To: design team
Subject: kick-off, crop-spraying quadcopter

Spraying contractors and farm co-operatives want a battery quadcopter that covers wet or steep fields where a tractor can't go. They buy through farm-machinery dealers, who also repair it. We plan 400 a year. It is a mid-priced machine: cost counts, but a day lost in the season costs the owner more.

What it must do:
- Carry 70 L of spray mix, 72 kg of payload.
- Weigh no more than 68 kg empty with its battery, and 140 kg at take-off.
- Hover fully laden for 0.11 h (6.6 minutes).
- Hold its line in a 6 m/s wind.
- Spray up to 25 L/min over a swath of 10 m.
- Follow the ground and see obstacles by itself.

Size:
- Ready to fly, it fits a 4 × 4 m landing sheet, rotors included.
- On the road it goes in a pickup bed: 1.5 m long, 1.3 m wide and 1 m high. One person gets it ready without tools.

It must take the pack that these customers already charge: 67 V, 30 Ah, 13.5 kg, with a body 250 mm wide, 147 mm deep and 290 mm high. It lifts out upward by its handle. The pack gives 350 A steadily and 750 A for three seconds.

Use and surroundings:
- Spray mist, fertiliser, dust and rain; it is hosed down every evening.
- It must not start its motors unless it is safely set up for flight.
- The operator must know how much mix is left.
- Left-over mix runs into a can without tipping the machine.
- A broken blade is changed in the field with one key.

We have the usual shop and suppliers of a light-aircraft and farm-equipment maker: plastics, composites, electronics and wiring, foundries, machining, sheet and tube work, rubber goods, welding, finishing and catalogue parts.

The designer's answer:

**What 140 kg asks of four rotors**

Take-off weight is 140 × 9.81 = 1,373 N, so each rotor holds up about 345 N. Rotor size decides the endurance. A 62-inch folding propeller sweeps 1,574 mm between tips, or 1.95 m². Its ideal hover power is 345^1.5 / √(2 × 1.225 × 1.95) = 2.9 kW, or 11.7 kW for four. If blades, motors and controllers together keep 69 % of what the battery gives, hover takes 17 kW. The pack holds 67 × 30 = 2.0 kWh, which lasts 7.1 minutes. With 1.3 m rotors the power rises to 17 × 1,574 / 1,300 = 20.6 kW, and the time drops to 5.9 minutes. So I take the large ones.

With 820 mm arms the rotor centres lie about 2.0 m apart across and 1.73 m along. That leaves 160 mm between front and rear blade tips. The whole measures about 3.57 × 3.31 m.

Wind and manoeuvres need thrust in hand. Each rotor is driven directly by an outrunner of 42 rpm/V, which gives 60 / (2π × 42) = 0.227 N·m/A. Hover takes about 21 N·m at 1,750 rpm, and 160 A gives 36 N·m. That is 1.7 times hover thrust, or 590 N a rotor, near 2,300 rpm. A gearbox would let a smaller motor do this, but it adds a wearing, oil-filled part in spray mist, four times over. The four controllers are limited to 160 A each, so the machine stays under 665 A and inside the pack's three-second limit.

**Where 70 L goes**

The tank must sit near the middle, so that the balance shifts little as it empties. Standing on top of the frame, a 580 mm tall tank would put its filler about 1.2 m above the ground. So it drops in between two side beams and hangs through the frame. The filler cap is then the highest point, at about 860 mm. The battery stands in front of the tank and lifts out upward.

The tank is rotationally moulded HDPE with 4.5 mm walls. At 400 a year a blow mould would hardly pay. Full tanks bulge, so the side walls are drawn in by up to 16 mm where they pass the beams. Four pads stand on load cells, which tell the operator what is left. A 4.8 mm screw through a 7 mm hole in each cell's pin lets the tank lift 1.1 mm, so the screws don't disturb the weighing. Lock pins pulled by hand would each need a switch against a start without them; the screws come out only with a tool.

**Getting it into a pickup**

Arms that come off would need heavy plugs made and broken in the field, with spray about. Arms that fold down are too long: the fold pins lie 480 to 620 mm above the ground, and an arm is 820 mm. Folded up, they pass 1 m. So the arms swing round nearly upright pins, front ones back and rear ones forward. The frame rises 9° toward the tail, and the rear pins also sit 12 mm higher in it. Together that puts them 142 mm above the front ones, and one pair of arms parks over the other. The blades fold back along their arms. Folded, the machine takes about 1.1 × 1.25 m. Clips on the side beams hold the arms on the road.

At full thrust a fold carries 590 × 0.82 = 480 N·m. The root's two lugs are 45 mm apart between centres, so each pushes on the pin with 10.7 kN. In a 14 mm pin that is 70 MPa of shear. Its bending depends on how close to the gap the fork's cheeks bear, so the pin is hardened 420 stainless and the joint gets a load test. The carbon tube, 50 × 46 mm, sees 590 × 0.704 = 415 N·m at the mouth of its socket, or 119 MPa.

A lever pulls the arm onto a stop through a stud and passes 3 mm beyond dead centre. The stud's 1.6 kN at 52 mm from the pin gives 83 N·m. Each rotor turns the way its own arm folds, so its reaction presses the arm on its stop; the preload is for gusts and sudden throttle cuts, against a motor torque of 36 N·m at most. A sprung catch in the lever hooks over a lip on the arm's root, and a Hall switch feels a magnet in that catch. The motors don't start until all four read closed, and a broken lead reads as open. The battery's lock has a switch for its bolt, wired to the load cell beside it, and blocks the start in the same way.

**The frame**

The four fork faces point outward at compound angles, the front ones tilted up and the rear ones down. Welded tube would need every face machined after it had warped. Carbon plate would need an insert at every screw. I use two A356 crossbeams, sand-cast and then milled at the faces that matter, and two 6063 extrusions with screw ports in their corners. Sand patterns suit 400 a year. The front casting is also the lidded tub for the copper busbars. The forks and arm roots are milled from 6061, because they carry the fold loads and their bores must line up.

Sheet parts, such as hub plates, radar hanger and deck, are laser-cut. Guards, clips, trays and covers are injection-moulded, with draft, even walls and screw bosses. Thermoforming would spare the large tools for the covers, but every boss would then be a separate part. Bearings, blades, stators, pumps, controllers, sensors and radio are bought.

**From tank to leaf**

Two magnetically coupled pumps of 15 L/min have no shaft seal to leak. Each feeds one spinning-disc atomiser under a rear rotor, where the downwash spreads the spray. A boom of nozzles would give a surer pattern, but it would be one more thing to fold. At 15 L/min the water runs at 5 m/s in an 8 mm bore, and 2 m of hose costs about 70 kPa before meter and valve. A suction filter and a drain valve sit on the manifold under the tank.

Leads and hoses run inside the arm tubes. At the fold all but the latch switch's lead bow round the inner side of the pin, through a nylon liner that keeps them off metal. The front board is potted, because the nose is drained and not sealed.

**Building and mending it**

Crossbeams and side beams come first, then forks, clips, busbars and load cells. Nose tray and landing gear follow. Arms are built on the bench with their motors and pinned in. Then the busbar lid, tail and covers close, and tank, battery and propellers go on last. The tank comes out after four screws, its hoses and the pumps' leads. Each blade swings on a sleeve round one M8 bolt, which enters a tapped lower plate from above; a disc spring under the root gives it friction. The sleeve's flange and a collar staked on its top keep that spring squeezed, so a blade goes in as one piece.

**Check against the brief**

The weight saving asked for below isn't yet in the model that follows, and that holds up its release.

- 70 L and 72 kg: the tank holds it, but not within the mass limit.
- Mass: missed. I estimate about 75 kg empty and 147 kg full. Until weight comes out, 140 kg allows a fill of some 63 L. The crossbeams, landing gear and motor bases weigh only some 11 kg together, so the motors, their mounts, the fold joints, guards and covers must be made lighter too.
- Laden hover: missed in practice. At 147 kg the power is 17 × 1.05^1.5 = 18.3 kW, which gives 6.6 minutes with the pack run flat. With a tenth of the charge kept for landing it is 5.9 minutes, and 6.4 at 140 kg. To reach 6.6 it must take off at 140 × (6.4 / 6.6)^(2/3) = 137 kg. So 10 kg must come out. That rests on the 69 % assumed above, which must first be measured on one rotor: each point less takes another 1.3 kg.
- Wind: to be tested. The thrust margin is 1.7 at 140 kg and 1.6 at 147 kg.
- 25 L/min: the pumps are rated for 30 together. Flow at the discs is to be tested, as the pressure margin is small. Swath: to be tested.
- Ground and obstacle sensing: radar and vision sensors are fitted; to be tested.
- Landing sheet: met, 3.57 × 3.31 m.
- Pickup bed: met for size, about 1.25 × 1.1 × 0.86 m. Set-up needs no tools, but one person can't lift 75 kg out of the bed. A ramp or hoist isn't in the model yet; the buyer must be asked which would suit.
- Battery: met for size and current. The 250 × 147 × 290 mm body slides in on two rails between beams 350 mm apart, and hover at 147 kg takes 18.3 kW / 67 V = 273 A, plus 20 A for spraying, of the 350 A. The ribs, shoulder and contacts that rails, lock and socket need aren't in the brief, so they must be checked on a customer's pack.
- Hosing, dust and chemicals: to be tested.
- Safe start: met for arms and battery. The motors start only when the four arm latches and the battery's bolt read closed. The tank's four screws have no switch, as only a tool takes them out. Nothing senses an open filler cap or a folded blade either: a start with one must be blocked, or proved harmless, before release.
- Level reading: the load cells weigh the tank, but their accuracy isn't shown. The pull of hoses and leads, and the error in flight, are to be measured.
- Draining: met only with a shallow can or one that stands lower, as the valve's hose tail lies about 120 mm above the ground. A flat can under 100 mm high must come with the machine; it isn't drawn yet, and customers must be asked whether it will do.
- One-key blade change: to be tested. One key undoes the bolt, and a spare blade comes as one piece with its spring already squeezed. The bolt sits in thread-locker, so each spare also needs a ready-coated bolt, which the model lacks. A loose spring would have to be squeezed by 0.6 mm, with about 740 N, to fit between the plates.
- Cost: not costed; parts and tools must be priced first. The cover tools weigh most at this volume.

Other weak spots: a full, warm tank clears the beams by only a few millimetres by estimate, which must be measured on a moulded one, and a quadcopter has no spare rotor if a motor stops. As it could fall on someone, the flight controller must keep it inside a mapped field, and the operator must keep everyone out of that field and of a margin round it, whose width is to be worked out.

design.py (build123d, millimetres) builds the pieces and their assembly, and ends with product, the parts list, where each made piece names the folder of its shop programs. Part 1 of 5:

FILE: design.py
"""Crop-spraying quadcopter, 70 L: four folding arms on a frame that rises toward the tail, a drop-in tank and battery, two atomisers."""

import math
from collections import namedtuple
from functools import cache

from build123d import *


FRONT, REAR = -1, 1
SIDES = (1, -1)
CORNERS = [(1, FRONT), (-1, FRONT), (1, REAR), (-1, REAR)]
PITCH = {3: 0.5, 4: 0.7, 5: 0.8, 6: 1.0, 8: 1.25, 12: 1.75}
CLEAR = {3: 3.4, 4: 4.5, 5: 5.5, 6: 6.6, 8: 9.0}
WASHER_T = {4: 1, 6: 1.6, 8: 2}  # ISO 7093
TAPPER_PILOT, TAPPER_CLEAR = 3.4, 4.5  # for 4.2 mm tapping screws
RIVET_D, RIVET_HEAD, RIVET_L, RIVET_THREAD, CLINCH_HOLE = 6, 7, 9, 6, 6.4  # M4 countersunk rivet nuts and M5 clinch nuts
DRAFT, LEAD_IN, PRESS = math.tan(math.radians(1)), 0.5, 0.02

# Frame. Its own coordinates: x across, y toward the tail, z square to the side beams.
FRAME_AT, FRAME_RISE = (0, -23, 558), 9
BEAM_X, BEAM_Z, BEAM_W, BEAM_H, BEAM_WALL = 195, -20, 40, 84, 2
BEAM_IN, BEAM_OUT, BEAM_TOP = BEAM_X - BEAM_W / 2, BEAM_X + BEAM_W / 2, BEAM_Z + BEAM_H / 2
PORTS = [(a * 13, b * 35) for a in SIDES for b in SIDES]  # screw ports of the extrusion
PORT_DEPTH = 20
SEAT_Y = {FRONT: 312, REAR: 320}  # where the side beams end

# Arms: fold pin, heading and climb of the open arm, roll of the pin, and the fold's range.
PIN_AT = {FRONT: (322, -412, -12), REAR: (320, 420, 0)}
HEADING = {FRONT: -33, REAR: 35}
CLIMB = {FRONT: 6, REAR: -3.5}
PIN_ROLL = 3  # folded arms lie one above the other
FOLD = {FRONT: 116.6, REAR: 117.7}
ARM_L = 820
TUBE_D, TUBE_BORE, TUBE_FROM, TUBE_PAST = 50, 46, 44, 12

# Fold joint. Its own coordinates: x along the open arm, z the pin, the arm folds toward +y.
PIN_D, PIN_PLAY, PIN_HEAD_D, PIN_HEAD_H, PIN_RELIEF = 14, 0.04, 24, 5, (0.3, 2)
SPACER_D, SPACER_BORE, SPACER_T = 38, 14.3, 1.5
ROOT_H, ROOT_SLOT, ROOT_FLOOR, ROOT_BLOCK, LUG_R = 60, 30, 36, 52, 21
SOCKET_D, SOCKET_END, SOCKET_BORE, ROOT_WAY, ROOT_BOLT_X, ROOT_BOLT_SEAT = 58, 116, 50.1, 44, 86, 28
FORK_BASE, FORK_MOUTH, FORK_H, KNUCKLE_H, KNUCKLE_R = -84, -66, 80, 110, 19
CHEEK_R = 22
FORK_GAP = ROOT_H + 2 * SPACER_T + 0.3
FORK_INNER, FORK_WALL, FORK_OUTER, FORK_WAY, MOUTH_R = 32, -32, -42, 40, 10.5
FORK_BOLTS = [(a * 21, b * 21) for a in SIDES for b in SIDES]
FORK_DOWELS, DOWEL_D, DOWEL_IN = [(0, 27), (0, -27)], 6, 8
ANCHOR, LEVER_AT, CRANK = (-48, -53), (20, -53), (63, -50)  # the crank pin lies 3 past dead centre
CROSS_PIN_D, CROSS_PIN_L, EAR_R = 10, 29.6, 10
STUD_SLOT, HEX_SLOT, STUD_AF, STUD_THREAD, STUD_SHANK = 6.2, 11, 8, 14, 22
STUD_FINE = 0.5  # M5 x 0.5 at the crank and M5 at the anchor: a turn sets the latch by 0.3; it is set to 30 N at the lever's tip, 1.6 kN in the stud
LEVER_H, LEVER_PIN_D = ROOT_SLOT - 0.4, 8
KEEL_H, KEEL_X, KEEL_Y, KEEL_BLEND = 16, (95, 102), -40, 10.5  # the shut lever lies on the root's keel
NOTCH_X, NOTCH_Y, LIP_LEAD = 111.5, (-36.5, -30.5), 2  # the safety catch hooks 3.5 over the lip that this notch leaves
LEVER_STOP = KEEL_Y - LEVER_AT[1]
LEVER_PLAN = [(-9, -9, 8), (126, -9, 30), (142, -14, 2), (144, -8, 2), (108, 4, 20), (98, LEVER_STOP, 4), (40, LEVER_STOP, 30), (-9, 9, 8)]
CATCH_AT, CATCH_T, CATCH_PIN_D, CATCH_SWING = (93.5, 1), 6, 4, 15  # on the lever
CATCH_SLOT, CATCH_SLOT_FROM, CATCH_FLOOR = CATCH_T + 0.4, 79, -5
SPRING_ARM, SPRING_SINK, SPRING_D, SPRING_WIRE, SPRING_COILS, SPRING_FREE, SPRING_FITTED = 14, 2, 5.5, 0.6, 6.5, 13.5, 10.5  # 4.4 N shut, 10 N open
SWITCH_Y, SWITCH_D, SWITCH_L, SWITCH_PITCH = sum(NOTCH_Y) / 2, 5, 25, 0.5  # a Hall switch, which the aluminium round it doesn't affect
MAGNET_D, MAGNET_L, MAGNET_SUNK = 3, 4, 1  # in the catch's hook: 76 mT at the switch when hooked, 30 with 2 of the hook over the lip, 12 as it leaves it
HOOK_H, HOOK_NOSE, HOOK_Y = 5, NOTCH_X + 1 - LEVER_AT[0] - CATCH_AT[0], NOTCH_Y[0] + 0.3 - LEVER_AT[1] - CATCH_AT[1]
LINER_WALL, LINER_PLAY, LINER_MOUTH, LINER_FLARE, LINER_END, LINER_PIN_D, LINER_BOLT_D = 1.5, 0.1, 29, 4.5, 100, 17, 8.4  # nylon lies between the cables and all metal at the fold
CLIP_STATION, CLIP_REACH, CLIP_OFFSET, CLIP_W, CLIP_BORE, CLIP_WALL = 150, 124.4, {FRONT: 30, REAR: 56}, 30, 54, 4.4  # the offsets put each foot on the middle of its beam
CLIP_FOOT_L, CLIP_FOOT_H, CLIP_FOOT_WALL, CLIP_STRUT, CLIP_SPREAD, CLIP_GUSSET, CLIP_ROOTS, CLIP_RIB = 60, 66, 5, 3.6, 22, 24, (29, -10), 10.5
CLIP_SCREWS, CLIP_DRAFT = [(a * 19.5, b * 22) for a in SIDES for b in SIDES], 0.6 * DRAFT  # near the beam's corners, where its wall is stiff
CLIP_MOUTH, CLIP_TONGUE, CLIP_PIN_X, CLIP_PIN_D, CLIP_GRIP = 27.6, 38, 29.6, 6, 65  # a lock pin across the mouth keeps the folded arm in on the road
LOCK_PIN_PLAY = 0.2

# Crossbeams: cast tubs, open on top, with a pad for a fork at each end. Plans count y outward from the side beams' ends.
TUB_Z = {FRONT: (-74, 22), REAR: (-40, 62)}
TUB_PLAN = [(246, 2, 12), (286, 32, 10), (238, 106, 10), (150, 106, 20), (110, 68, 20)]
TUB_ROOM = [(240, 6, 8), (250, 18, 8), (207, 102, 8), (152, 102, 16), (112, 64, 24)]
TUB_FLOOR, TUB_BOSS, SEAT_T, SEAT_W, SEAT_SPOT, ACCESS_D = 4, 12, 13, 46, 10, 12
SEAT_BOSS = [(170, -8, 0), (270, -8, 0), (270, 44, 0), (244, 44, 0), (240, SEAT_T + 3, 14), (170, SEAT_T + 3, 4)]  # a beam's seat runs on into the fork's pad
BEAM_WAY_D, BEAM_WAY_Z, TUB_NOTCH, TUB_NOTCH_Z = 28, -12, 84, -4
# Drains at the lowest places: two in the busbars' tub, one in each side beam, and four in the rear tub, which pass the 15 L/min of a hose that has let go
TUB_DRAINS, TUB_DRAIN_D, BEAM_DRAIN_Y = {FRONT: [(172, 96)], REAR: [(100, 19), (135, 19)]}, {FRONT: 6, REAR: 20}, 8 - SEAT_Y[FRONT]
ACCESS_PLUG_L, FOAM_T, FOAM_SET, LID_T = 6, 2, 1.4, 2
LID_PLAN = [(246, 2, 12), (265, 16.5, 4), (209.5, 106, 4), (150, 106, 20), (110, 68, 20)]  # it shuts the busbars in
LID_SCREWS, LID_BOSSES = [(0, 8), (BEAM_X, 9), (-BEAM_X, 9)], [(a * x, y) for a in SIDES for x, y in ((92, 59), (162, 96))]
TRAY_SCREWS = {FRONT: [(a * 132, y) for a in SIDES for y in (26, 62)], REAR: [(a * x, y) for a in SIDES for x, y in ((232, 62), (92, 59))]}
METER_Y, METER_PORTS, METER_SCREWS, PUMP_LEAD = 34, 16, 38, (70, 16)

# Landing gear
LEG_D, LEG_WALL, LEG_BEND, LEG_SPLAY, LEG_X, LEG_DROP = 30, 2, 62, 4.5, 208, 72
LEG_Y = {FRONT: 64, REAR: 50}
FOOT_Y, FOOT_END, HUMP_Y, HUMP_Z = {FRONT: -572, REAR: 645}, {FRONT: -368, REAR: 392}, {FRONT: -232, REAR: 250}, 114
LEG_SOCKET_D, LEG_SOCKET_L, LEG_FLANGE_D, LEG_FLANGE_T, LEG_PCD, LEG_BOLT_Z, LEG_WAY = 38, 44, 62, 5, 49, 30, 12
LEG_SCREWS = [(LEG_PCD / 2 * math.cos(math.radians(a)), LEG_PCD / 2 * math.sin(math.radians(a))) for a in (45, 135, 225, 315)]
BAR_Z, BAR_GAP = {FRONT: 256, REAR: 250}, 18
TEE_WALL, TEE_LEG, TEE_BAR, TEE_BOLTS, TEE_SEAT, TEE_GAP = 3.5, 32, 56, (0, 40), 19, 0.5
LAMP_Z, LAMP_W, LAMP_H, LAMP_DEPTH, LAMP_STAND, LAMP_SCREWS, LAMP_LEAD, LAMP_WAY = 124, 60, 98, 24, 12, (-8, 20), 36, 7
LENS_X, LENS_W, LENS_H = 14, 10, 76
RADAR_D, RADAR_H, RADAR_TOP, RADAR_BACK, RADAR_PCD = 102, 122, 208, 54, 60
HANGER_W, HANGER_T, HANGER_R, HANGER_L, HANGER_BOLTS, HANGER_TAB, HANGER_HEEL = 96, 4, 4, 92, (-63, 63), (76, 16), 18  # tabs: half width over both, half height
HANGER_TIP_R, SADDLE_D, SADDLE_T = 4, 22, 3

# Arm end. Its own coordinates: x along the arm, z the rotor's axis, the origin on the tube's axis.
MOUNT_X, MOUNT_R, MOUNT_BORE, MOUNT_TOP, MOUNT_PLATE, MOUNT_HALF, MOUNT_FOOT = (-62, 44), 29.5, 50.05, 34, 6, 56, -36
MOUNT_EAR, MOUNT_SLIT, CLAMP_Y, CLAMP_X, KEY_X, KEY_D = (41, -10, 12), 2, 34.5, (-50, -26, 0), 7, 4
MOTOR_SCREWS = [(a * 22, b * 48) for a in SIDES for b in SIDES]
STALK_X, HOSE_X, STALK_SCREWS, NOZZLE_WAY, HOSE_WAY = -14, 31, (-41, 13), 12, 18
BASE_D, BASE_TOP, BASE_HUB_D, STATOR_SEAT_D, BASE_END = 124, 44, 60, 54, 96
BASE_VENTS, BASE_VENT_D, BASE_VENT_R = (48, 90, 132, 228, 270, 312), 16, 45  # in line through base and mount
BEARING_BORE, BEARING_D, BEARING_W, BEARING_Z, BEARING_LAND = 20, 42, 12, (46, 84), 37  # 6004
SEAT_PRESS, SEAT_SLIP, WAVE_FITTED, SHAFT_SHORT = 0.015, 0.03, 1.5, 0.5  # the lower bearing takes the thrust; the upper one is bonded under its wave washer's 100 N
WAVES, WAVE_T, WAVE_FREE = 4, 0.5, 2.2
STATOR_D, STATOR_Z, SLOTS, POLES, AIR_GAP, MAGNET_T = 138, (63, 93), 36, 42, 0.5, 2.5
CAN_D, CAN_Z, BELL_EDGE, BELL_TOP, BELL_WEB = 150, (56, 101), 109, 118, 6
FAN_WAYS, FAN_WAY_W, FAN_EYE, FAN_ROOF = 15, 20, 106, 106.5  # the bell is a radial fan that draws air up through the coils and throws it out over the can
CAN_BORE = STATOR_D + 2 * (AIR_GAP + MAGNET_T)
STATOR_KEY_Z, CAN_PINS, CAN_PIN_D, SPIGOT_L = 66, (0, 120, 240), 3, 6.5
FLANGE_D, FLANGE_T, PILOT_D, HUB_PCD = 44, 8, 16, 31
HUB_SCREWS = [(HUB_PCD / 2 * math.cos(math.radians(a)), HUB_PCD / 2 * math.sin(math.radians(a))) for a in (45, 135, 225, 315)]
BELL_SCREWS, BELL_SINK = [(a * HUB_PCD / 2, 0) for a in SIDES], 9.2  # they keep the bell on while the propeller is off
HUB_T, HUB_LOW_T, HUB_R, HUB_END_R, HUB_SPACER_D, BLADE_AT, BLADE_ROOT_T, BLADE_ROOT_R = 5, 8, 26, 21, 48, 50, 14, 21
# A disc spring under each blade presses with 740 N, and 500 to 850 N with the stack 0.3 off: 2 to 4 N m of friction, so that in hover a blade stands within 1.5 degrees of radial.
BLADE_SPRING_D, BLADE_SPRING_BORE, BLADE_SPRING_T, BLADE_SPRING_FREE, BLADE_SPRING_FITTED, PRESSURE_T = 28, 14.2, 0.8, 1.8, 1.2, 1  # DIN 2093 C 28
BLADE_FLANGE_D, COLLAR_T, COLLAR_BORE = 20, 1, 12  # the sleeve's flange and the collar on its top keep the spring squeezed, so that a blade is changed as one piece
BLADE_SEAT = COLLAR_T + BLADE_SPRING_FITTED + PRESSURE_T + SPACER_T
HUB_GAP = BLADE_SEAT + BLADE_ROOT_T + SPACER_T + COLLAR_T
SLEEVE_L = HUB_GAP  # the blade's bolt clamps the plates on the sleeve, and none of its preload goes through plastic
ROTOR_POSE, BLADE_SHANK = 90, 36
AEROFOIL = [(0, 0), (0.06, 0.6), (0.3, 1), (0.55, 0.85), (0.8, 0.48), (1, 0)]
BLADE_SWING = round(180 - math.degrees(math.asin((HUB_SPACER_D / 2 + BLADE_ROOT_R) / BLADE_AT)), 1)
# from the pivot, chord, thickness, twist, sweep
BLADE = [(28, 39, 12, 0, 0), (76, 54, 12, 7, -2), (130, 86, 13, 18, -10), (200, 104, 11, 18, -14), (320, 96, 8, 14, -9), (470, 78, 6, 10, -4), (620, 56, 4, 8, 0), (705, 40, 3, 7, -2), (737, 18, 2, 7, -10)]
GUARD_PLAN = [(96, -36, 40), (96, 36, 40), (40, 86, 60), (-40, 86, 60), (-108, 42, 20), (-108, -42, 20), (-40, -86, 60), (40, -86, 60)]
GUARD_FLOOR = [(68, -22, 26), (68, 22, 26), (37, 50, 36), (-28, 50, 36), (-74, 20, 14), (-74, -20, 14), (-28, -50, 36), (37, -50, 36)]
GUARD_SPLIT, GUARD_TOP, GUARD_CREASE, GUARD_WALL, GUARD_JOINT = 27, 60, 34, 2.5, 12
GUARD_SCREWS = [(x, a * y) for x, y in ((81, 21), (-84, 35)) for a in SIDES]
LOUVRES, LOUVRE_W, LOUVRE_PITCH, LOUVRE_Y = 9, 6, 9, (53, 76)  # the motor's air comes in from below
ESC_X, ESC_W, ESC_Z, ESC_LUG, ESC_THREAD, ESC_DOME = (-310, -112), 76, (31, 58), 44, 12, 11
ESC_SCREWS, ESC_SCREW_Y, ESC_WAY = (-286, -136), 37, (-262, -218, 24)
WHIP_X, WHIP_STEM, WHIP_BASE_D, WHIP_HINGE, WHIP_D, WHIP_L = -268, 6, 12, 12, 4, 125  # the radio's antennas, under the rear arms
CRADLE_W, CRADLE_RIM, CRADLE_WALL, STRAP_W, STRAP_T, STRAP_R, STRAP_EAR = 94, 3.5, 2.5, 16, 1.5, 1.5, 3
HOLDER_D, HOLDER_L, HOLDER_NECK, HOLDER_CONE, HOLDER_SEAT, HOLDER_SCREW = 70, 46, 38, 30, 8, 38
STALK_D, STALK_WALL, STALK_FIRST, STALK_BEND, STALK_SECOND = 30, 1.5, 62, 90, 170
ATOMISER_L, ATOMISER_BOLT, DISC_D, DISC_H, VALVE_X, PORT_D = 156, 12, 66, 12, 44, 18
DRIP_VALVE_Z, INLET_Z, INLET_D = -50, -124, 11  # a length of the pale hose leads from the valve down to an inlet arm over the disc

# Tank, in the frame's coordinates
TANK_WALL, TANK_R, TANK_HALF, TANK_WAIST, SHOULDER_Z = 4.5, 20, 246, 171, 54
WAIST_Z, WAIST_DEPTH = (40, -50, -180), 16  # the sides are drawn in and creased: full and warm, the tank clears the beams by 3
TANK_PLAN = [(TANK_HALF, -98, 45), (TANK_HALF, 212, 0), (128, 312, 0)]
TANK_SIDE = [(-110, -352, 0), (-25, -388, 0), (45, -388, 0), (324, -288, 0), (324, 188, 0), (170, 192, 0), (40, 164, 0), (-110, 112, 0)]
BEADS_Z, BEAD_HALF, BEAD_R, BEAD_DEPTH = (-70, -160, -250), 120, 20, 10  # they keep the full tank off the battery
NECK_AT, NECK_LEAN, NECK_D, NECK_L, MOUTH_D, LIP_R, LIP_STOCK = (187, 170, 237), 24, 153, 115, 128, 7, 1  # the lip is faced for the gasket
# A buttress thread S160 x 7, as on bulk containers, is moulded on the neck; its load flank begins so far under the lip.
FILLER_D, FILLER_PITCH, FILLER_TURNS, FILLER_CREST, FILLER_FLANKS, FILLER_DROP = 160, 7, 1.5, 1.8, (3, 30), 9.5
CAP_CORE, CAP_BORE, CAP_SKIRT, CAP_GROOVE, CAP_LEAD, CAP_RELIEF, CAP_TURNS = 155.5, 161, 5.5, 4, 3, 9, 1.8  # the cap's thread is cut square after moulding, behind a plain mouth that leads it on
CAP_H, CAP_WALL, CAP_DROP, CAP_GRIP, CAP_POCKET, CAP_TURN, GASKET_T, GASKET_SET = 31.5, 2.5, 25, 12, 9, 35, 3, 2.4
VENTS, VENT_D, VENT_R, BREATHER_D, BREATHER_STEM, BREATHER_BORE = 6, 2.5, 6, 18, 6, 3
OUTLET_Y, OUTLET_Z, OUTLET_D, OUTLET_PITCH, OUTLET_L, OUTLET_BORE, OUTLET_HOLE = 10, -388, 48, 3, 22, 28, 34  # M48 x 3
OUTLET_FLANGE, OUTLET_RELIEF = (54, 4), (44, 5)
MANIFOLD_D, MANIFOLD_L, MANIFOLD_AF, MANIFOLD_THREAD, PUMP_Z, PUMP_THREAD = 62, 62, 54, 16, -37, 20
PUMP_D, PUMP_L, PUMP_STUB, PUMP_OUT = 64, 98, 16, (13, 46, 20)
BUNG_D, BUNG_PITCH, BUNG_L, BUNG_TAP, BUNG_HEAD, BUNG_COLLAR, BUNG_RELIEF, BUNG_SOCKET = 27, 2, 13, 15, (44, 12), 1.3, (24, 3), (16, 8)  # M27 x 2; it draws the suction filter out with it
FILTER_D, FILTER_TOP, FILTER_COLLAR = 22, 22, (-27, -19)
VALVE_D, VALVE_L, VALVE_AT, VALVE_BORE, VALVE_BALL, VALVE_TAIL, VALVE_STUB = 32, 44, 26, 13, 22, (19, 26), 14  # it points forward, downhill, with its handle underneath, and takes a hose to a can
CELLS, CELL_L, CELL_WAY, CELL_SCREWS = [(side, y) for side in SIDES for y in (-45, 186)], 76, 8, (-30, 30)
TANK_PAD_W, TANK_PAD_L, TANK_PAD_H, TANK_PAD_HOLE, TANK_PAD_SINK, CELL_PIN = 30, 60, 15, 14, 18, 12  # the tank stands on four pads, each over its cell's pin
KEEPER_Z, KEEPER_CLEAR, KEEPER_PILOT, KEEPER_HOLE = 6.5, 5.2, 3.9, 7  # a 4.8 tapping screw through pad and cell pin lets the tank lift 1.1 and leaves the weighing alone

# Battery and power
BATTERY_Y, BATTERY_W, BATTERY_Z, BATTERY_RIB, HANDLE_Y, HANDLE_Z = (-255, -108), 250, (-258, 32), 141, -222, 72
RAIL_Y, RAIL_Z, RAIL_HALF, RAIL_SLOT, RAIL_LIP, RAIL_WALL, RAIL_SCREW_Z = -182, (-214, 10), 28, 24, 128, 3, (-44, 3)
RAIL_SCREWS = [(a * 21.5, z) for a in SIDES for z in RAIL_SCREW_Z]
RIB_TAPER, RIB_TIP, SHOULDER_H, SHOULDER_END = 30, (130, 7), 14, -122  # the ribs' tips find the rails from 8 off
LOCK_Y, LOCK_SCREWS, LOCK_THROW, LOCK_OVER = -132, (-20, 20), 12, 10  # a sprung bolt on the right beam snaps over the battery's shoulder
PLUG_W, PLUG_Z, PLUG_END, PLUG_SHELF, PLUG_SCREWS = 64, (-54, -28), -230, 58, (-42, 42)
PLUG_FLANGE_H, RING_PLAN, RING_CORD, RING_GROOVE = 42, (72, 34, 8), 2, (2.7, 1.5)  # an O-ring in the flange, squeezed by a quarter, seals the window
CONTACTS, CONTACT_T, CONTACT_Y = [(-17, 22, 22), (17, 22, 22), (0, 5, 16)], 3, PLUG_END - 12  # two poles and the data blade, which float 1 each way in the socket
BUS_Y, BUS_W, BUS_T, BUS_HALF, BUS_FIX, BUS_LUGS = (27, 50), 16, 3, 110, (-18, 18), (-102, -62, 62, 102)

# Covers, in the frame's coordinates
WALL, COVER_DRAFT = 2.5, math.tan(math.radians(3))
NOSE_RIM, NOSE_SILL, NOSE_EDGE, NOSE_WALL, NOSE_SEAM = -74, 26, 10, 3.2, 0.3
NOSE_PLAN = [(168, -548, 22), (284, -356, 26), (246, -292, 30), (226, -160, 30), (145, -160, 30), (145, -256, 16), (70, -266, 200)]  # the bay clears the battery by 9
NOSE_ROOF = [(-560, -2), (-480, 24), (-400, 45), (-320, 58), (-240, 75), (-150, 104)]  # height of the middle line
NOSE_CROWN, NOSE_CREASE = (135, 2, 300, 14), (20, 3.5)  # the middle panel and the side panels: half width, drop; the middle one is sunk behind a crease: width, depth
NOSE_SCREWS = [(a * x, y, z) for a in SIDES for x, y, z in ((146, -496, -10), (186, -446, 2))]  # where post and boss meet
VISION_W, VISION_H, VISION_DEPTH, VISION_SCREW, EYE_X = 250, 50, 26, (100, -531), 80
NOSE_TRAY = [(168, -548, 22), (238, -432, 8), (162, -414, 10), (162, -322, 14)]
NOSE_TRAY_FLOOR = [(128, -520, 20), (176, -446, 8), (150, -424, 10), (150, -328, 14)]
NOSE_TRAY_H, DECK_Z, DECK_T, DECK_Y, DECK_HALF = 34, -94, 2, (-508, -388), 126
DECK_SCREWS = [(a * x, y) for a in SIDES for x, y in ((116, -398), (64, -496))]
CAMERA_AT, CAMERA_W, CAMERA_DROP, YOKE_T, YOKE_W, YOKE_TIP, YOKE_SCREWS, TRAY_WAY = (0, -474), 44, 26, 2, 26, 9, (-11, 11), (0, -382)
TAIL_RIM, TAIL_TOP, TAIL_EDGE, TAIL_PAN_Z = 68, 106, 22, 24  # the top is level; its height is that at the antennas
TAIL_PLAN = [(262, 318, 34), (284, 392, 40), (210, 532, 40)]
TAIL_PAN = [(178, 434, 20), (158, 524, 24)]
TAIL_SCREWS = [(a * x, y) for a in SIDES for x, y in ((214, 436), (116, 496))]
TRAY_SLOT_L = 6.5  # the tail tray's outer screws pass through slots, which take up the moulding's shrinkage
TAIL_WAY, ANTENNA_AT, ANTENNA_D, ANTENNA_H = (345, 90, 28), (167, 480), 37, 80
NOSE_DRAINS, TAIL_DRAINS, DRAIN_D, TAPE_W = [(a * 40, -514) for a in SIDES], [(a * 150, 447) for a in SIDES], 3, 5
BOARD_T, BOARD_R, BOARD_INSET, STANDOFF_H = 1.6, 3, 5, 16
# The nose is drained, not sealed: the front board is potted in a case, 5 over its top, and only its sealed headers and the capacitor's can stand out
CASE_WALL, CASE_PLAY, CASE_H, CASE_LUG_D, CASE_LUG_T, BOARD_SUNK, POTTING_SUNK = 2, 2, 16, 12, 2.5, 7, 0.4
CASE_RIM, CASE_LUGS = DECK_Z + STANDOFF_H + CASE_LUG_T, [(a * x, y) for a in SIDES for x, y in ((80, 26), (52, -43))]
BOARD_SIZE = {FRONT: (140, 66), REAR: (200, 68)}
BOARD_AT = {FRONT: (0, -424, CASE_RIM - BOARD_SUNK), REAR: (0, 479, TAIL_PAN_Z + 12)}
BOARD_HOLES = {end: [(a * (w / 2 - BOARD_INSET), b * (h / 2 - BOARD_INSET)) for a in SIDES for b in SIDES] for end, (w, h) in BOARD_SIZE.items()}
BOARD_HOLES[REAR] += [(a * 22, BOARD_SIZE[REAR][1] / 2 - BOARD_INSET) for a in SIDES]  # beside the fuse clips and the supply plug
PLUGS = {
    FRONT: {**{name: (12.5 * (k - 4.5), 14) for k, name in enumerate(["left lamp", "left switch", "left rotor", "camera", "radar", "battery", "link", "right rotor", "right switch", "right lamp"])},
            "radio": (-50, -18), "controller": (-24, -18), "controller io": (0, -18), "supply": (44, -18)},
    REAR: {**{name: (14.5 * (k - 5.5), -25) for k, name in enumerate(["left switch", "left rotor", "cell 3", "cell 4", "meter", "rtk", "cell 2", "cell 1", "spray", "link", "right rotor", "right switch"])},
           "left atomiser": (-78, 24), "left pump": (-42, 24), "supply": (0, 22), "right pump": (42, 24), "right atomiser": (78, 24)}}
HEADERS = {"lamp": (8.2, 7), "switch": (8.4, 9), "camera": (8.4, 9), "battery": (8.4, 9), "rotor": (8.4, 11), "radar": (8.4, 11), "supply": (12.8, 9.8),
           "radio": (12.8, 9.8), "link": (12.6, 11.8), "controller": (12.6, 11.8), "io": (12.6, 11.8)}  # the front board's JWPF headers
HEADER_SHIFT, CAPACITOR_AT, CAPACITOR_D = 1.2, (62, -11), 8
CONTROLLER_AT, RADIO_AT, POWER_AT, RTK_AT = (0, -485), (-100, -446), (100, -446), (0, 402)

# Cables, and where each passes the fork's seal and the arm's mouth as (y, z). All but the switch's lead bow round the inner side of the pin.
FEED_D, PHASE_D, HOSE_D, NOZZLE_D, LINK_D, CORD_D, LEAD_D, COAX_D = 6.5, 5, 12, 6.5, 5, 4, 3, 2.5
FEED_LANES, HOSE_LANE, NOZZLE_LANE, SIGNAL_LANE, COAX_LANE, SWITCH_LANE = [(-8.5, 9.3), (-8.5, -9.3)], (-11.5, 0), (8.5, 0), (10, 8), (9, -8), (-15, 9)
# Where they leave the front crossbeam for the nose as (x, z), and the rear one for the tail as (x, y)
NOSE_LANE_Z, POWER_LANE_Z, TAIL_LANE_Y = 13, 2, {"power": 338, "signal": 352, "supply": 345}
NOSE_LANES = {name: (PLUGS[FRONT][name][0], NOSE_LANE_Z, d) for name, d in (
    ("left lamp", LEAD_D), ("left switch", LEAD_D), ("left rotor", CORD_D), ("battery", LEAD_D), ("link", LINK_D), ("right rotor", CORD_D), ("right switch", LEAD_D), ("right lamp", LEAD_D))}
NOSE_LANES |= {"left coax": (-20, NOSE_LANE_Z, COAX_D), "right coax": (-12, NOSE_LANE_Z, COAX_D), "spray": (-3, NOSE_LANE_Z, LEAD_D), "plus": (76, POWER_LANE_Z, LEAD_D), "minus": (68, POWER_LANE_Z, LEAD_D)}
TAIL_LANES = {name: (x, TAIL_LANE_Y["signal"], {"link": LINK_D, "rotor": CORD_D}.get(name.split()[-1], LEAD_D)) for name, (x, y) in PLUGS[REAR].items() if y < 0 and name != "rtk"}
TAIL_LANES |= {f"{side} {name}": (PLUGS[REAR][f"{side} {name}"][0], TAIL_LANE_Y["power"], d) for side in ("left", "right") for name, d in (("atomiser", NOZZLE_D), ("pump", CORD_D))}
TAIL_LANES |= {name: (PLUGS[REAR]["supply"][0] + x, TAIL_LANE_Y["supply"], CORD_D) for name, x in (("plus", 3.6), ("minus", -3.6))}
# Where they run in the side beams, as (x outward from the beam's middle, z), and through the nose tray's floor
BEAM_FEED_X, BEAM_FEED_Z, BEAM_COAX, CELL_LANES = (-4, 4), {FRONT: BEAM_WAY_Z, REAR: -18}, {FRONT: (-8, -5), REAR: (8, -6.5)}, [(9, -11), (-9, -11)]
BEAM_LANES = {1: {"link": (3, -3, LINK_D), "spray": (-3, -3, LEAD_D)}, -1: {"plus": (-2.5, -3, CORD_D), "minus": (2.5, -3, CORD_D)}}
TRAY_WAY_D, TRAY_LANES = 16, {"radar": (2, -2, CORD_D), "camera": (-4, -2, LEAD_D)}
SEAL_X, SEAL_T, SEAL_SQUEEZE, GROMMET_SQUEEZE, TAIL_SQUEEZE, BUSH_SQUEEZE, HOSE_BUSH_L, CORD_BUSH_L = -79, 6, 0.85, 0.7, 1, 0.4, 10, 10


# ---------------------------------------------------------------- where things are

def turned(at, way):
    """A direction of a place's own coordinates, seen from outside."""
    return (at * Pos(*way)).position - at.position


def facing(point, way):
    return Location(Plane(Vector(point), z_dir=Vector(way)))


FRAME = Pos(*FRAME_AT) * Rot(FRAME_RISE, 0, 0)


def hand(side, end):
    """1 where the arm folds, and its rotor turns, anticlockwise."""
    return -side * end


def arm_place(side, end):
    x, y, z = PIN_AT[end]
    heading = HEADING[end] if side > 0 else 180 - HEADING[end]
    return Pos((FRAME * Pos(side * x, y, z)).position) * Rot(0, 0, heading) * Rot(0, -CLIMB[end], 0)


def pin_place(side, end):
    return arm_place(side, end) * Rot(hand(side, end) * end * PIN_ROLL, 0, 0)


def hinge_place(side, end):
    """Fork, root and latch serve both hands: they are turned over."""
    return pin_place(side, end) * Rot(0 if hand(side, end) > 0 else 180, 0, 0)


def pad_plane(side, end):
    """The face of the crossbeam that a fork stands on, in the frame's coordinates."""
    return Plane(FRAME.inverse() * hinge_place(side, end) * Location(Plane.YZ.offset(FORK_BASE)))


def clip_place(side, end):
    """On the side beam's outer face, square to the folded arm; in the frame's coordinates."""
    folded = FRAME.inverse() * hinge_place(side, end) * Rot(0, 0, FOLD[end])
    along, centre = turned(folded, (1, 0, 0)), (folded * Pos(CLIP_STATION, 0, 0)).position
    up = Vector(0, -along.Z, along.Y).normalized()
    up *= math.copysign(1, up.Z * end)
    foot = Vector(side * BEAM_OUT, centre.Y, centre.Z) - up * CLIP_OFFSET[end]
    return Location(Plane(foot, x_dir=(side, 0, 0), z_dir=Vector(side, 0, 0).cross(up)))


def leg_line(side, end):
    """A leg's top, its knee under the socket and its corner on the ground."""
    top = FRAME * Pos(side * LEG_X, end * (SEAT_Y[end] + LEG_Y[end]), TUB_Z[end][0] - LEG_FLANGE_T)
    knee = (top * Pos(0, 0, -LEG_DROP)).position
    spread = math.hypot(FOOT_Y[end] - knee.Y, LEG_D / 2 - knee.Z) * math.tan(math.radians(LEG_SPLAY))
    return top.position, knee, Vector(knee.X + side * spread, FOOT_Y[end], LEG_D / 2)


def skid_path(side):
    halves = []
    for end in (FRONT, REAR):
        top, knee, foot = leg_line(side, end)
        halves.append([top, knee, foot, Vector(foot.X, FOOT_END[end], foot.Z), Vector(foot.X - side * 6, HUMP_Y[end], HUMP_Z)])
    return halves[0] + halves[1][::-1]


def leg_place(side, end, height):
    """On a leg's axis: y up the leg, z square to the leg and the crossbar, looking away from the tank."""
    _, knee, foot = leg_line(side, end)
    up = (knee - foot).normalized()
    out = Vector(1, 0, 0).cross(up).normalized() * -end
    return Location(Plane(foot + up * ((height - foot.Z) / up.Z), x_dir=up.cross(out), z_dir=out))


def tee_place(side, end):
    """On a leg's axis, with x along the crossbar and z looking away from the tank."""
    leg = leg_place(side, end, BAR_Z[end])
    return Location(Plane(leg.position, x_dir=(-side, 0, 0), z_dir=turned(leg, (0, 0, 1))))


def bar_place(end):
    tee = tee_place(-1, end)
    return Pos(-tee.position.X, 0, 0) * tee


def bar_half(end):
    return tee_place(1, end).position.X


NECK = Pos(*NECK_AT) * Rot(0, NECK_LEAN, 0)
OUTLET = Pos(0, OUTLET_Y, OUTLET_Z)
MANIFOLD = OUTLET * Pos(0, 0, MANIFOLD_THREAD - OUTLET_L)
GUARD_DEPTH = GUARD_SPLIT - MOUNT_FOOT + GUARD_WALL
STALK_TOP = MOUNT_FOOT - GUARD_WALL - HOLDER_SEAT
STALK_KNEE = Pos(0, 0, -STALK_FIRST) * Rot(0, CLIMB[REAR], 0)
HANGER = Pos(bar_place(FRONT).position + Vector(0, LEG_D / 2, 0))
HANGER_DROP = round(HANGER.position.Z - RADAR_TOP)
RADAR_SCREWS = [(a * RADAR_PCD / 2, b * RADAR_PCD / 3) for a in SIDES for b in SIDES]


# ---------------------------------------------------------------- shapes that many pieces share

def both(half):
    """An outline from its right half."""
    return [*half, *[(-x, y, r) for x, y, r in reversed(half)]]


def oblong(w, h, r, x=0, y=0):
    return [(x + a * w / 2, y + b * h / 2, r) for a, b in ((1, -1), (1, 1), (-1, 1), (-1, -1))]


def outline(corners, inset=0.0, z=0.0):
    """A face through corners (x, y, radius), drawn in by inset."""
    if sum(a[0] * b[1] - a[1] * b[0] for a, b in zip(corners, corners[1:] + corners[:1])) < 0:
        corners = corners[::-1]
    points, arcs = [Vector(x, y, z) for x, y, _ in corners], []
    for k, (point, (_, _, r)) in enumerate(zip(points, corners)):
        a, b = (point - points[k - 1]).normalized(), (points[(k + 1) % len(points)] - point).normalized()
        turn, left_a, left_b = math.atan2(a.cross(b).Z, a.dot(b)), Vector(-a.Y, a.X), Vector(-b.Y, b.X)
        point = point + (left_a + left_b) * (inset / (1 + a.dot(b)))
        r = max(r - inset * math.copysign(1, turn), 0.5) if r else 0
        start, stop = point - a * (r * math.tan(abs(turn) / 2)), point + b * (r * math.tan(abs(turn) / 2))
        centre = start + left_a * math.copysign(r, turn)
        arcs.append((start, centre + (point - centre).normalized() * r if r else None, stop))
    edges = []
    for (start, middle, stop), (following, _, _) in zip(arcs, arcs[1:] + arcs[:1]):
        edges += [Edge.make_three_point_arc(start, middle, stop)] if middle is not None else []
        edges.append(Edge.make_line(stop, following))
    return Face(Wire(edges))


def lofted(*levels):
    """A solid with straight flanks through levels (corners, inset, z)."""
    return Solid.make_loft([outline(*level).outer_wire() for level in levels], ruled=True)


def drafted(corners, z0, z1, inset=0.0, slope=DRAFT):
    """A prism that narrows from z0 to z1."""
    return lofted((corners, inset, z0), (corners, inset + slope * abs(z1 - z0), z1))


def post(x, y, tip, root, d, slope=DRAFT):
    """A round post or pin, d across at its tip and wider at its root."""
    return Solid.make_cone(d / 2, d / 2 + slope * abs(root - tip), abs(root - tip), Plane((x, y, tip), z_dir=(0, 0, root - tip)))


def rod(start, way, d, length):
    return Solid.make_cylinder(d / 2, length, Plane(Vector(start), z_dir=Vector(way)))


def drill(face, spots, d, depth):
    """Holes into a face of the piece in hand."""
    add([rod(face.from_local_coords((x, y, 0)), -face.z_dir, d, depth) for x, y in spots], mode=Mode.SUBTRACT)


def ream(face, spots, d, depth):
    """Holes that take a pin, with a lead-in."""
    drill(face, spots, d, depth)
    add([Solid.make_cone(d / 2 + LEAD_IN, d / 2 - LEAD_IN, 2 * LEAD_IN, Plane(face.from_local_coords((x, y, 0)), z_dir=-face.z_dir)) for x, y in spots], mode=Mode.SUBTRACT)


def tap(face, spots, d, depth, blind=True):
    drill(face, spots, d, depth)
    if blind:
        drill(face, spots, tap_drill(d), depth + 3 * PITCH[d])


def rivet_seat(at, way, depth):
    """The countersunk hole for a rivet nut, into a wall."""
    mouth = Vector(at) - Vector(way)
    return rod(mouth, way, RIVET_D, depth + 1).fuse(Solid.make_cone(RIVET_HEAD / 2 + 1, RIVET_D / 2 - 1, (RIVET_HEAD - RIVET_D) / 2 + 2, Plane(mouth, z_dir=Vector(way))))


def tap_drill(d):
    return round(d - PITCH[d] + 0.01, 1)


def top(z):
    return Plane.XY.offset(z)


def under(z):
    """A face that looks down; its y runs the other way."""
    return Plane((0, 0, z), x_dir=(1, 0, 0), z_dir=(0, 0, -1))


def flipped(spots):
    return [(x, -y) for x, y in spots]


def spun(profile):
    """A turned body from its half section (radius, z)."""
    with BuildPart() as body:
        with BuildSketch(Plane.XZ):
            Polygon(*profile, align=None)
        revolve(axis=Axis.Z)
    return body.part


def ring(bore, d, z0, z1):
    return spun([(bore / 2, z0), (d / 2, z0), (d / 2, z1), (bore / 2, z1)])


def bent_tube(path, d, wall, radius):
    with BuildPart() as tube:
        with BuildLine() as centre:
            FilletPolyline(*path, radius=radius)
        with BuildSketch(Plane(Vector(path[0]), z_dir=Vector(path[1]) - Vector(path[0]))):
            Circle(d / 2)
            Circle(d / 2 - wall, mode=Mode.SUBTRACT)
        sweep(path=centre.wire())
    return tube.part


# A moulding stands on its parting face z = 0. The cavity forms skin and wells; the core forms room, posts and openings.
Shell = namedtuple("Shell", "skin room posts wells openings")


def moulded(shell):
    with BuildPart() as piece:
        add(shell.skin)
        add(shell.room.cut(*shell.posts) if shell.posts else shell.room, mode=Mode.SUBTRACT)
        for stub in shell.posts:
            if stub.bounding_box().min.Z < -0.01:
                add(stub.split(Plane.XY, Keep.BOTTOM))
        for cutter in (*shell.wells, *shell.openings):
            add(cutter, mode=Mode.SUBTRACT)
    return piece.part


def well(x, y, seat, depth, d=10, hole=TAPPER_CLEAR):
    """A sunk screw hole: the post inside a moulding, and what hollows it from outside."""
    return post(x, y, seat, depth + 1, d + 2 * WALL - 1), post(x, y, seat + WALL, depth + 2, d).fuse(post(x, y, seat, seat + WALL + 1, hole))


def screw_boss(x, y, tip, root, floor, pilot=TAPPER_PILOT):
    """A boss for a tapping screw, and its cored hole, which has the pilot's size at the mouth."""
    return post(x, y, tip, root, 2 * pilot + 1), post(x, y, floor, tip - 0.5, pilot - DRAFT * (floor - tip), DRAFT / 2)

# ---------------------------------------------------------------- frame

def outward(end, corners):
    return [(x, end * (SEAT_Y[end] + y), *rest) for x, y, *rest in corners]


def inner_face(end, depth=0):
    """The crossbeam's face toward the tank, or a face parallel to it; x and y are the frame's x and z, up to sign."""
    return Plane((0, end * (SEAT_Y[end] + depth), 0), x_dir=(end, 0, 0), z_dir=(0, -end, 0))


def outer_face(end, depth):
    return Plane((0, end * (SEAT_Y[end] + depth), 0), x_dir=(-end, 0, 0), z_dir=(0, end, 0))


BEAM_SCREWS = [(side * BEAM_X + x, BEAM_Z + z) for side in SIDES for x, z in PORTS]
BEAM_WAYS = [(side * BEAM_X, BEAM_WAY_Z) for side in SIDES]
ACCESS_HOLES = [(end, x, z) for end in (FRONT, REAR) for x, z in BEAM_SCREWS if z > TUB_Z[end][0]]
PLUG_MID = sum(PLUG_Z) / 2
PLUG_WINDOW = oblong(PLUG_W + 1, PLUG_Z[1] - PLUG_Z[0] + 1, 4.5, 0, PLUG_MID)
FLOOR_HOLES = [(METER_PORTS, METER_Y, PORT_D + 2), (METER_SCREWS, METER_Y, CLEAR[4]), (*PUMP_LEAD, 12)]
SEATS = {REAR: [(side * BEAM_X, SEAT_W) for side in SIDES]}
SEATS[FRONT] = [*SEATS[REAR], (0, 2 * PLUG_SCREWS[1] + 20)]
STOCK, PAD_THREAD, PAD_WAY = 2, 21, 38
RIM_BOSSES, RIM_BOSS_H = {FRONT: LID_BOSSES, REAR: [(x, y) for x, y in TRAY_SCREWS[REAR] if abs(x) < BEAM_IN]}, {FRONT: 14, REAR: 22}
LID_SPOTS = outward(FRONT, LID_SCREWS + LID_BOSSES)


def leg_spots(end, spots):
    return [(side * LEG_X + x, end * (SEAT_Y[end] + LEG_Y[end]) + y) for side in SIDES for x, y in spots]


def tub_drains(end):
    return outward(end, [(side * x, y) for side in SIDES for x, y in TUB_DRAINS[end]])


def seat_plan(x, width):
    return oblong(width + 4, 16, 2, x, 4)


@cache
def crossbeam_pattern(end):
    """The outside as cast, with stock on the rim, the underside, the seats and the pads."""
    bottom, rim = TUB_Z[end]
    seat_bottom = min(bottom - STOCK, BEAM_Z - BEAM_H / 2)
    with BuildPart() as pattern:
        add(drafted(outward(end, both(TUB_PLAN)), rim + STOCK, bottom - STOCK, slope=1.2 * DRAFT))
        for x, w in SEATS[end]:
            add(drafted(outward(end, seat_plan(x, w)), rim + STOCK, bottom - STOCK, slope=1.2 * DRAFT))
            if seat_bottom < bottom - STOCK:
                add(drafted(outward(end, oblong(w - 2, SEAT_T + 1.8, 2, x, SEAT_T / 2 - 0.9)), bottom - 1, seat_bottom, slope=1.2 * DRAFT))
    return pattern.part


@cache
def crossbeam_hollow(end):
    bottom, rim = TUB_Z[end]
    with BuildPart() as hollow:
        add(drafted(outward(end, both(TUB_ROOM)), rim + STOCK + 1, bottom + TUB_FLOOR, slope=1.5 * DRAFT))
        fillet(hollow.faces().sort_by(Axis.Z)[0].edges(), 3)
        bosses = [post(x, y, bottom + TUB_BOSS, bottom, LEG_FLANGE_D, 3 * DRAFT) for x, y in leg_spots(end, [(0, 0)])]
        plans = [[(side * x, y, r) for x, y, r in SEAT_BOSS] for side in SIDES] + [oblong(w + 4, 24, 4, x, SEAT_T - 9) for x, w in SEATS[end][2:]]
        bosses += [drafted(outward(end, plan), bottom, rim + STOCK + 2, slope=1.5 * DRAFT) for plan in plans]
        if end == FRONT:
            bosses += [post(x, y, bottom + TUB_BOSS + 4, bottom, 14, 3 * DRAFT) for x, y in outward(end, TRAY_SCREWS[end])]
        bosses += [drafted(outward(end, oblong(12, 24, 5.5, x, y + 6)), rim + STOCK + 2, rim - RIM_BOSS_H[end], slope=0) for x, y in RIM_BOSSES[end]]
        add(bosses, mode=Mode.SUBTRACT)
        if end == FRONT:
            add(drafted(outward(end, oblong(2 * TUB_NOTCH, 16, 0, 0, TUB_PLAN[-1][1] - 4)), rim + STOCK + 1, TUB_NOTCH_Z, slope=DRAFT))
    return hollow.part

def make_crossbeam(end):
    bottom, rim = TUB_Z[end]
    with BuildPart() as beam:
        add(crossbeam_pattern(end))
        add(crossbeam_hollow(end), mode=Mode.SUBTRACT)
        split(bisect_by=top(rim), keep=Keep.BOTTOM)
        split(bisect_by=inner_face(end), keep=Keep.BOTTOM)
        if end == FRONT:
            split(bisect_by=top(bottom), keep=Keep.TOP)
        else:
            drill(top(bottom), leg_spots(end, [(0, 0)]), LEG_FLANGE_D + 2, STOCK + 1)
        for side in SIDES:
            pad = pad_plane(side, end)
            split(bisect_by=pad, keep=Keep.BOTTOM)
            drill(pad, [(0, 0)], FORK_WAY, PAD_WAY)
            tap(pad, FORK_BOLTS, 8, PAD_THREAD)
            ream(pad, FORK_DOWELS, DOWEL_D - PRESS, DOWEL_IN)
        drill(inner_face(end), BEAM_SCREWS, CLEAR[6], SEAT_T + 4)
        drill(inner_face(end), BEAM_WAYS, BEAM_WAY_D, SEAT_T + 4)
        drill(outer_face(end, 110), BEAM_SCREWS, ACCESS_D, 110 - SEAT_SPOT)
        tap(under(bottom), flipped(leg_spots(end, LEG_SCREWS)), 5, 10)
        drill(under(bottom - STOCK), flipped(tub_drains(end)), TUB_DRAIN_D[end], STOCK + TUB_FLOOR + 3)
        if end == FRONT:
            drill(under(bottom), flipped(leg_spots(end, [(0, 0)])), LEG_WAY, TUB_BOSS + 1)
            tap(under(bottom), flipped(outward(end, TRAY_SCREWS[end])), 5, 10)
            tap(top(rim), LID_SPOTS, 4, 8)
            extrude(inner_face(end) * outline(PLUG_WINDOW), -SEAT_T - 4, mode=Mode.SUBTRACT)
            tap(inner_face(end), [(x, PLUG_MID) for x in PLUG_SCREWS], 5, 10)
        else:
            tap(top(rim), outward(end, TRAY_SCREWS[end]), 5, 10)
            floor = top(bottom + TUB_FLOOR)
            for x, y, d in FLOOR_HOLES:
                drill(floor, outward(end, [(x, y), (-x, y)]), d, TUB_FLOOR + STOCK)
    return beam.part


def make_front_crossbeam():
    return make_crossbeam(FRONT)


def make_rear_crossbeam():
    return make_crossbeam(REAR)


def lid_plan():
    return outline(outward(FRONT, both(LID_PLAN)))


def make_cover_sheet(thickness):
    with BuildPart() as sheet:
        extrude(lid_plan(), thickness, dir=(0, 0, 1))
        drill(top(thickness), LID_SPOTS, CLEAR[4], thickness)
    return sheet.part


def make_busbar_lid():
    return make_cover_sheet(LID_T)


def make_lid_gasket():
    """Closed-cell foam under the whole lid: it seals on the rim and insulates the lid."""
    return make_cover_sheet(FOAM_T)


def make_access_plug():
    r = ACCESS_D / 2 + BUSH_SQUEEZE
    return spun([(0, 0), (r, 0), (r, 1 - ACCESS_PLUG_L), (r - 1, -ACCESS_PLUG_L), (0, -ACCESS_PLUG_L)])


def cable_block(plan, lanes):
    """A split rubber block with a way for each cable."""
    with BuildPart() as block:
        with BuildSketch():
            add(outline(plan))
            for x, y, d in lanes.values():
                with Locations((x, y)):
                    Circle(d / 2 + 0.05, mode=Mode.SUBTRACT)
        extrude(amount=SEAL_T / 2, both=True)
    return block.part


def round_seal(d, lanes):
    """A split rubber plug for a round way, with a hole (x, y, diameter) for each cable."""
    with BuildPart() as seal:
        with BuildSketch():
            Circle(d / 2 + GROMMET_SQUEEZE)
            for x, y, cable_d in lanes:
                with Locations((x, y)):
                    Circle(cable_d / 2 + 0.05, mode=Mode.SUBTRACT)
        extrude(amount=SEAL_T / 2, both=True)
    return seal.part


def make_beam_seal(side, end):
    """Shuts the way from a side beam into a crossbeam; its x points outward and its y up."""
    lanes = [(x, BEAM_FEED_Z[end], FEED_D) for x in BEAM_FEED_X] + [(*BEAM_COAX[end], COAX_D), *BEAM_LANES[side].values()] + [(*lane, LEAD_D) for lane in CELL_LANES if end == REAR]
    return round_seal(BEAM_WAY_D, [(x, z - BEAM_WAY_Z, d) for x, z, d in lanes])


def make_front_right_beam_seal():
    return make_beam_seal(1, FRONT)


def make_front_left_beam_seal():
    return make_beam_seal(-1, FRONT)


def make_rear_right_beam_seal():
    return make_beam_seal(1, REAR)


def make_rear_left_beam_seal():
    return make_beam_seal(-1, REAR)


def make_tray_seal():
    return round_seal(TRAY_WAY_D, TRAY_LANES.values())


def make_nose_seal():
    low, high = TUB_NOTCH_Z - BUSH_SQUEEZE, TUB_Z[FRONT][1]
    return cable_block(oblong(2 * (TUB_NOTCH + BUSH_SQUEEZE), high - low, 0, 0, (low + high) / 2), NOSE_LANES)


def make_tail_seal():
    middle, half, width = TAIL_WAY
    return cable_block(oblong(2 * (half + TAIL_SQUEEZE), width + 2 * TAIL_SQUEEZE, 10 + TAIL_SQUEEZE, 0, middle), TAIL_LANES)


def beam_section():
    with BuildSketch() as section:
        RectangleRounded(BEAM_W, BEAM_H, 4)
        Rectangle(BEAM_W - 2 * BEAM_WALL, BEAM_H - 2 * BEAM_WALL, mode=Mode.SUBTRACT)
        with Locations(*[(x + math.copysign(1, x), z + math.copysign(1, z)) for x, z in PORTS]):
            RectangleRounded(11.6, 11.6, 4)
        with Locations(*PORTS):
            Circle(tap_drill(6) / 2, mode=Mode.SUBTRACT)
    return section.sketch


def beam_rivets(side):
    """Place and way in of each rivet nut in a side beam's walls."""
    seats = [((clip_place(side, end) * Pos(0, y, z)).position, Vector(-side, 0, 0)) for end in (FRONT, REAR) for y, z in CLIP_SCREWS]
    seats += [(Vector(side * BEAM_IN, RAIL_Y + y, z), Vector(side, 0, 0)) for y, z in RAIL_SCREWS]
    seats += [(Vector(BEAM_X, LOCK_Y + y, BEAM_TOP), Vector(0, 0, -1)) for y in LOCK_SCREWS if side > 0]
    return seats + [(at + Vector(0, y, 0), Vector(0, 0, -1)) for at in cell_spots(side) for y in CELL_SCREWS]


def cell_spots(side):
    return [Vector(side * BEAM_X, y, BEAM_TOP) for cell_side, y in CELLS if cell_side == side]


def make_side_beam(side):
    with BuildPart() as beam:
        extrude(Plane((side * BEAM_X, SEAT_Y[REAR], BEAM_Z), x_dir=(1, 0, 0), z_dir=(0, -1, 0)) * beam_section(), SEAT_Y[FRONT] + SEAT_Y[REAR])
        add([rod((side * BEAM_X + x, end * SEAT_Y[end], BEAM_Z + z), (0, -end, 0), 6, PORT_DEPTH) for end in (FRONT, REAR) for x, z in PORTS], mode=Mode.SUBTRACT)
        add([rivet_seat(at, way, BEAM_WALL + 2) for at, way in beam_rivets(side)], mode=Mode.SUBTRACT)
        drill(top(BEAM_TOP), [(at.X, at.Y) for at in cell_spots(side)], CELL_WAY, BEAM_WALL + 2)
        drill(under(BEAM_TOP - BEAM_H), flipped([(side * BEAM_X, BEAM_DRAIN_Y)]), TUB_DRAIN_D[FRONT], BEAM_WALL + 2)
    return beam.part


def make_right_beam():
    return make_side_beam(1)


def make_left_beam():
    return make_side_beam(-1)


CLIP_HALF = CLIP_MOUTH + CLIP_WALL + 0.3


@cache
def clip_half(end):
    """What lies on one side of the parting: two struts with gussets and a web carry the ring, and a rib stiffens the foot between the screws.
    A pull of 100 N at the parked motor, 550 N at the lock pin, gives 58 MPa in the ring, 26 in the foot and 590 N on a screw."""
    r, t, half, foot = (CLIP_BORE + CLIP_WALL) / 2, CLIP_STRUT / 2, CLIP_W / 2, CLIP_FOOT_L / 2
    centre = Vector(CLIP_REACH, CLIP_OFFSET[end])
    struts = [(Vector(CLIP_FOOT_WALL / 2, y), centre + Vector(-r, 0).rotate(Axis.Z, -a * CLIP_SPREAD)) for a, y in zip(SIDES, CLIP_ROOTS)]
    side_view = [(0, 0, 0), (CLIP_REACH, 0, 0), (CLIP_REACH, half, 0), (CLIP_GUSSET, half, 0), (CLIP_FOOT_WALL + 1, foot - 1, 0), (0, foot - 1, 0)]
    rib = [(1, 0, 0), (CLIP_GUSSET, 0, 0), (CLIP_GUSSET - 2, half - 2, 0), (CLIP_FOOT_WALL + 1, foot - 1, 0), (1, foot - 1, 0)]
    with BuildPart() as brace:
        add(drafted(oblong(2 * CLIP_GUSSET + 2, CLIP_STRUT, 0, 0, CLIP_RIB), 0, foot, slope=CLIP_DRAFT))
        extrude(Plane.XZ * outline(rib), 100, both=True, mode=Mode.INTERSECT)
    with BuildPart() as clip:
        for a, b in struts:
            add(drafted([(a.X, a.Y - t, 0), (b.X, b.Y - t, 0), (b.X, b.Y + t, 0), (a.X, a.Y + t, 0)], 0, foot, slope=CLIP_DRAFT))
        extrude(Plane.XZ * outline(side_view), 100, both=True, mode=Mode.INTERSECT)
        add(brace.part)
        add(post(centre.X, centre.Y, half, 0, 2 * r + CLIP_WALL - DRAFT * half))
        add(drafted(oblong(2 * CLIP_FOOT_WALL, CLIP_FOOT_H, 1.5), 0, foot, slope=CLIP_DRAFT))
        split(bisect_by=Plane.YZ, keep=Keep.TOP)
        add(drafted([(at.X, at.Y, 0) for at in (*struts[0], *struts[1][::-1])], 0, 1.5))
        add(drafted(oblong(CLIP_TONGUE + 4, 2 * CLIP_HALF, 2, centre.X + CLIP_TONGUE / 2 - 2, centre.Y), 0, half))
        add(post(centre.X, centre.Y, -1, half + 1, CLIP_BORE + DRAFT * half), mode=Mode.SUBTRACT)
        flare = [(-1, CLIP_BORE / 2 - 0.3), (8, CLIP_MOUTH), (CLIP_TONGUE - 4, CLIP_MOUTH), (CLIP_TONGUE + 2, CLIP_MOUTH + 2)]
        mouth = [(centre.X + x, centre.Y + a * y, 0) for a in SIDES for x, y in flare[::a]]
        add(drafted(mouth, half + 1, -1, inset=-0.4), mode=Mode.SUBTRACT)
    return clip.part


CLIP_FOOT = Plane.YZ.offset(CLIP_FOOT_WALL - CLIP_DRAFT * (CLIP_SCREWS[0][1] - 6))
CLIP_PIN_FACES = {end: Plane((CLIP_REACH + CLIP_PIN_X, CLIP_OFFSET[end] + end * CLIP_HALF, 0), z_dir=(0, end, 0)) for end in (FRONT, REAR)}  # the upper one as fitted


def make_clip(end):
    with BuildPart() as clip:
        add(clip_half(end))
        mirror(about=Plane.XY)
        drill(CLIP_FOOT.offset(1), CLIP_SCREWS, CLEAR[4], CLIP_FOOT_WALL + 1)
        drill(CLIP_PIN_FACES[end].offset(0.5), [(0, 0)], CLIP_PIN_D + LOCK_PIN_PLAY, CLIP_GRIP + 1)
    return clip.part


def make_parking_clip():
    return make_clip(FRONT)


def make_rear_parking_clip():
    return make_clip(REAR)


def make_lock_pin(d, grip):
    r, tip = d / 2, -grip - 3.5
    return spun([(0, tip), (r - 0.8, tip), (r, tip + 0.8), (r, 0), (5, 0), (5, 2), (3.5, 4), (3.5, 9), (7, 12), (7, 14), (2.5, 14), (2.5, 17), (0, 17)])


def make_clip_pin():
    return make_lock_pin(CLIP_PIN_D, CLIP_GRIP)


def rail_section():
    """x from the side beam toward the battery."""
    box, lip, half = BEAM_IN - BATTERY_RIB - 1, BEAM_IN - RAIL_LIP, RAIL_SLOT / 2
    with BuildSketch() as section:
        with Locations((RAIL_WALL / 2, 0)):
            Rectangle(RAIL_WALL, 2 * RAIL_HALF)
        with Locations((lip / 2, 0)):
            Rectangle(lip, 2 * (half + RAIL_WALL))
        with Locations((box / 2, 0)):
            RectangleRounded(box - 2 * RAIL_WALL, RAIL_SLOT, 1.5, mode=Mode.SUBTRACT)
        with Locations((lip, 0)):
            RectangleRounded(2 * (lip - box), RAIL_SLOT, 1, mode=Mode.SUBTRACT)
    return section.sketch


def make_battery_rail():
    with BuildPart() as rail:
        extrude(top(RAIL_Z[0]) * rail_section(), RAIL_Z[1] - RAIL_Z[0])
        drill(Plane.YZ.offset(RAIL_WALL), RAIL_SCREWS, CLEAR[4], RAIL_WALL)
    return rail.part


# ---------------------------------------------------------------- fold joint

FORK_PLAN = [(FORK_BASE, FORK_OUTER, 0), (3, FORK_OUTER, 3), (CHEEK_R, -16, 20), (CHEEK_R, 19, 20), (-52, FORK_INNER, 30), (FORK_BASE, FORK_INNER, 0)]
FORK_EAR = [(ANCHOR[0] + x, y, r) for x, y, r in both([(32, FORK_WALL, 0), (32, FORK_OUTER, 0), (23, FORK_OUTER, MOUTH_R), (8, ANCHOR[1] - EAR_R, EAR_R)])]
FORK_POCKET = oblong(120, FORK_GAP, MOUTH_R, FORK_WALL + 60)
FORK_SLOTS = [(ANCHOR[0] - 11, STUD_SLOT), (ANCHOR[0] + 9, HEX_SLOT)]
DOWEL_SLIP = DOWEL_D + 0.03
FORK_FOOT = Plane((FORK_BASE, 0, 0), x_dir=(0, 1, 0), z_dir=(-1, 0, 0))
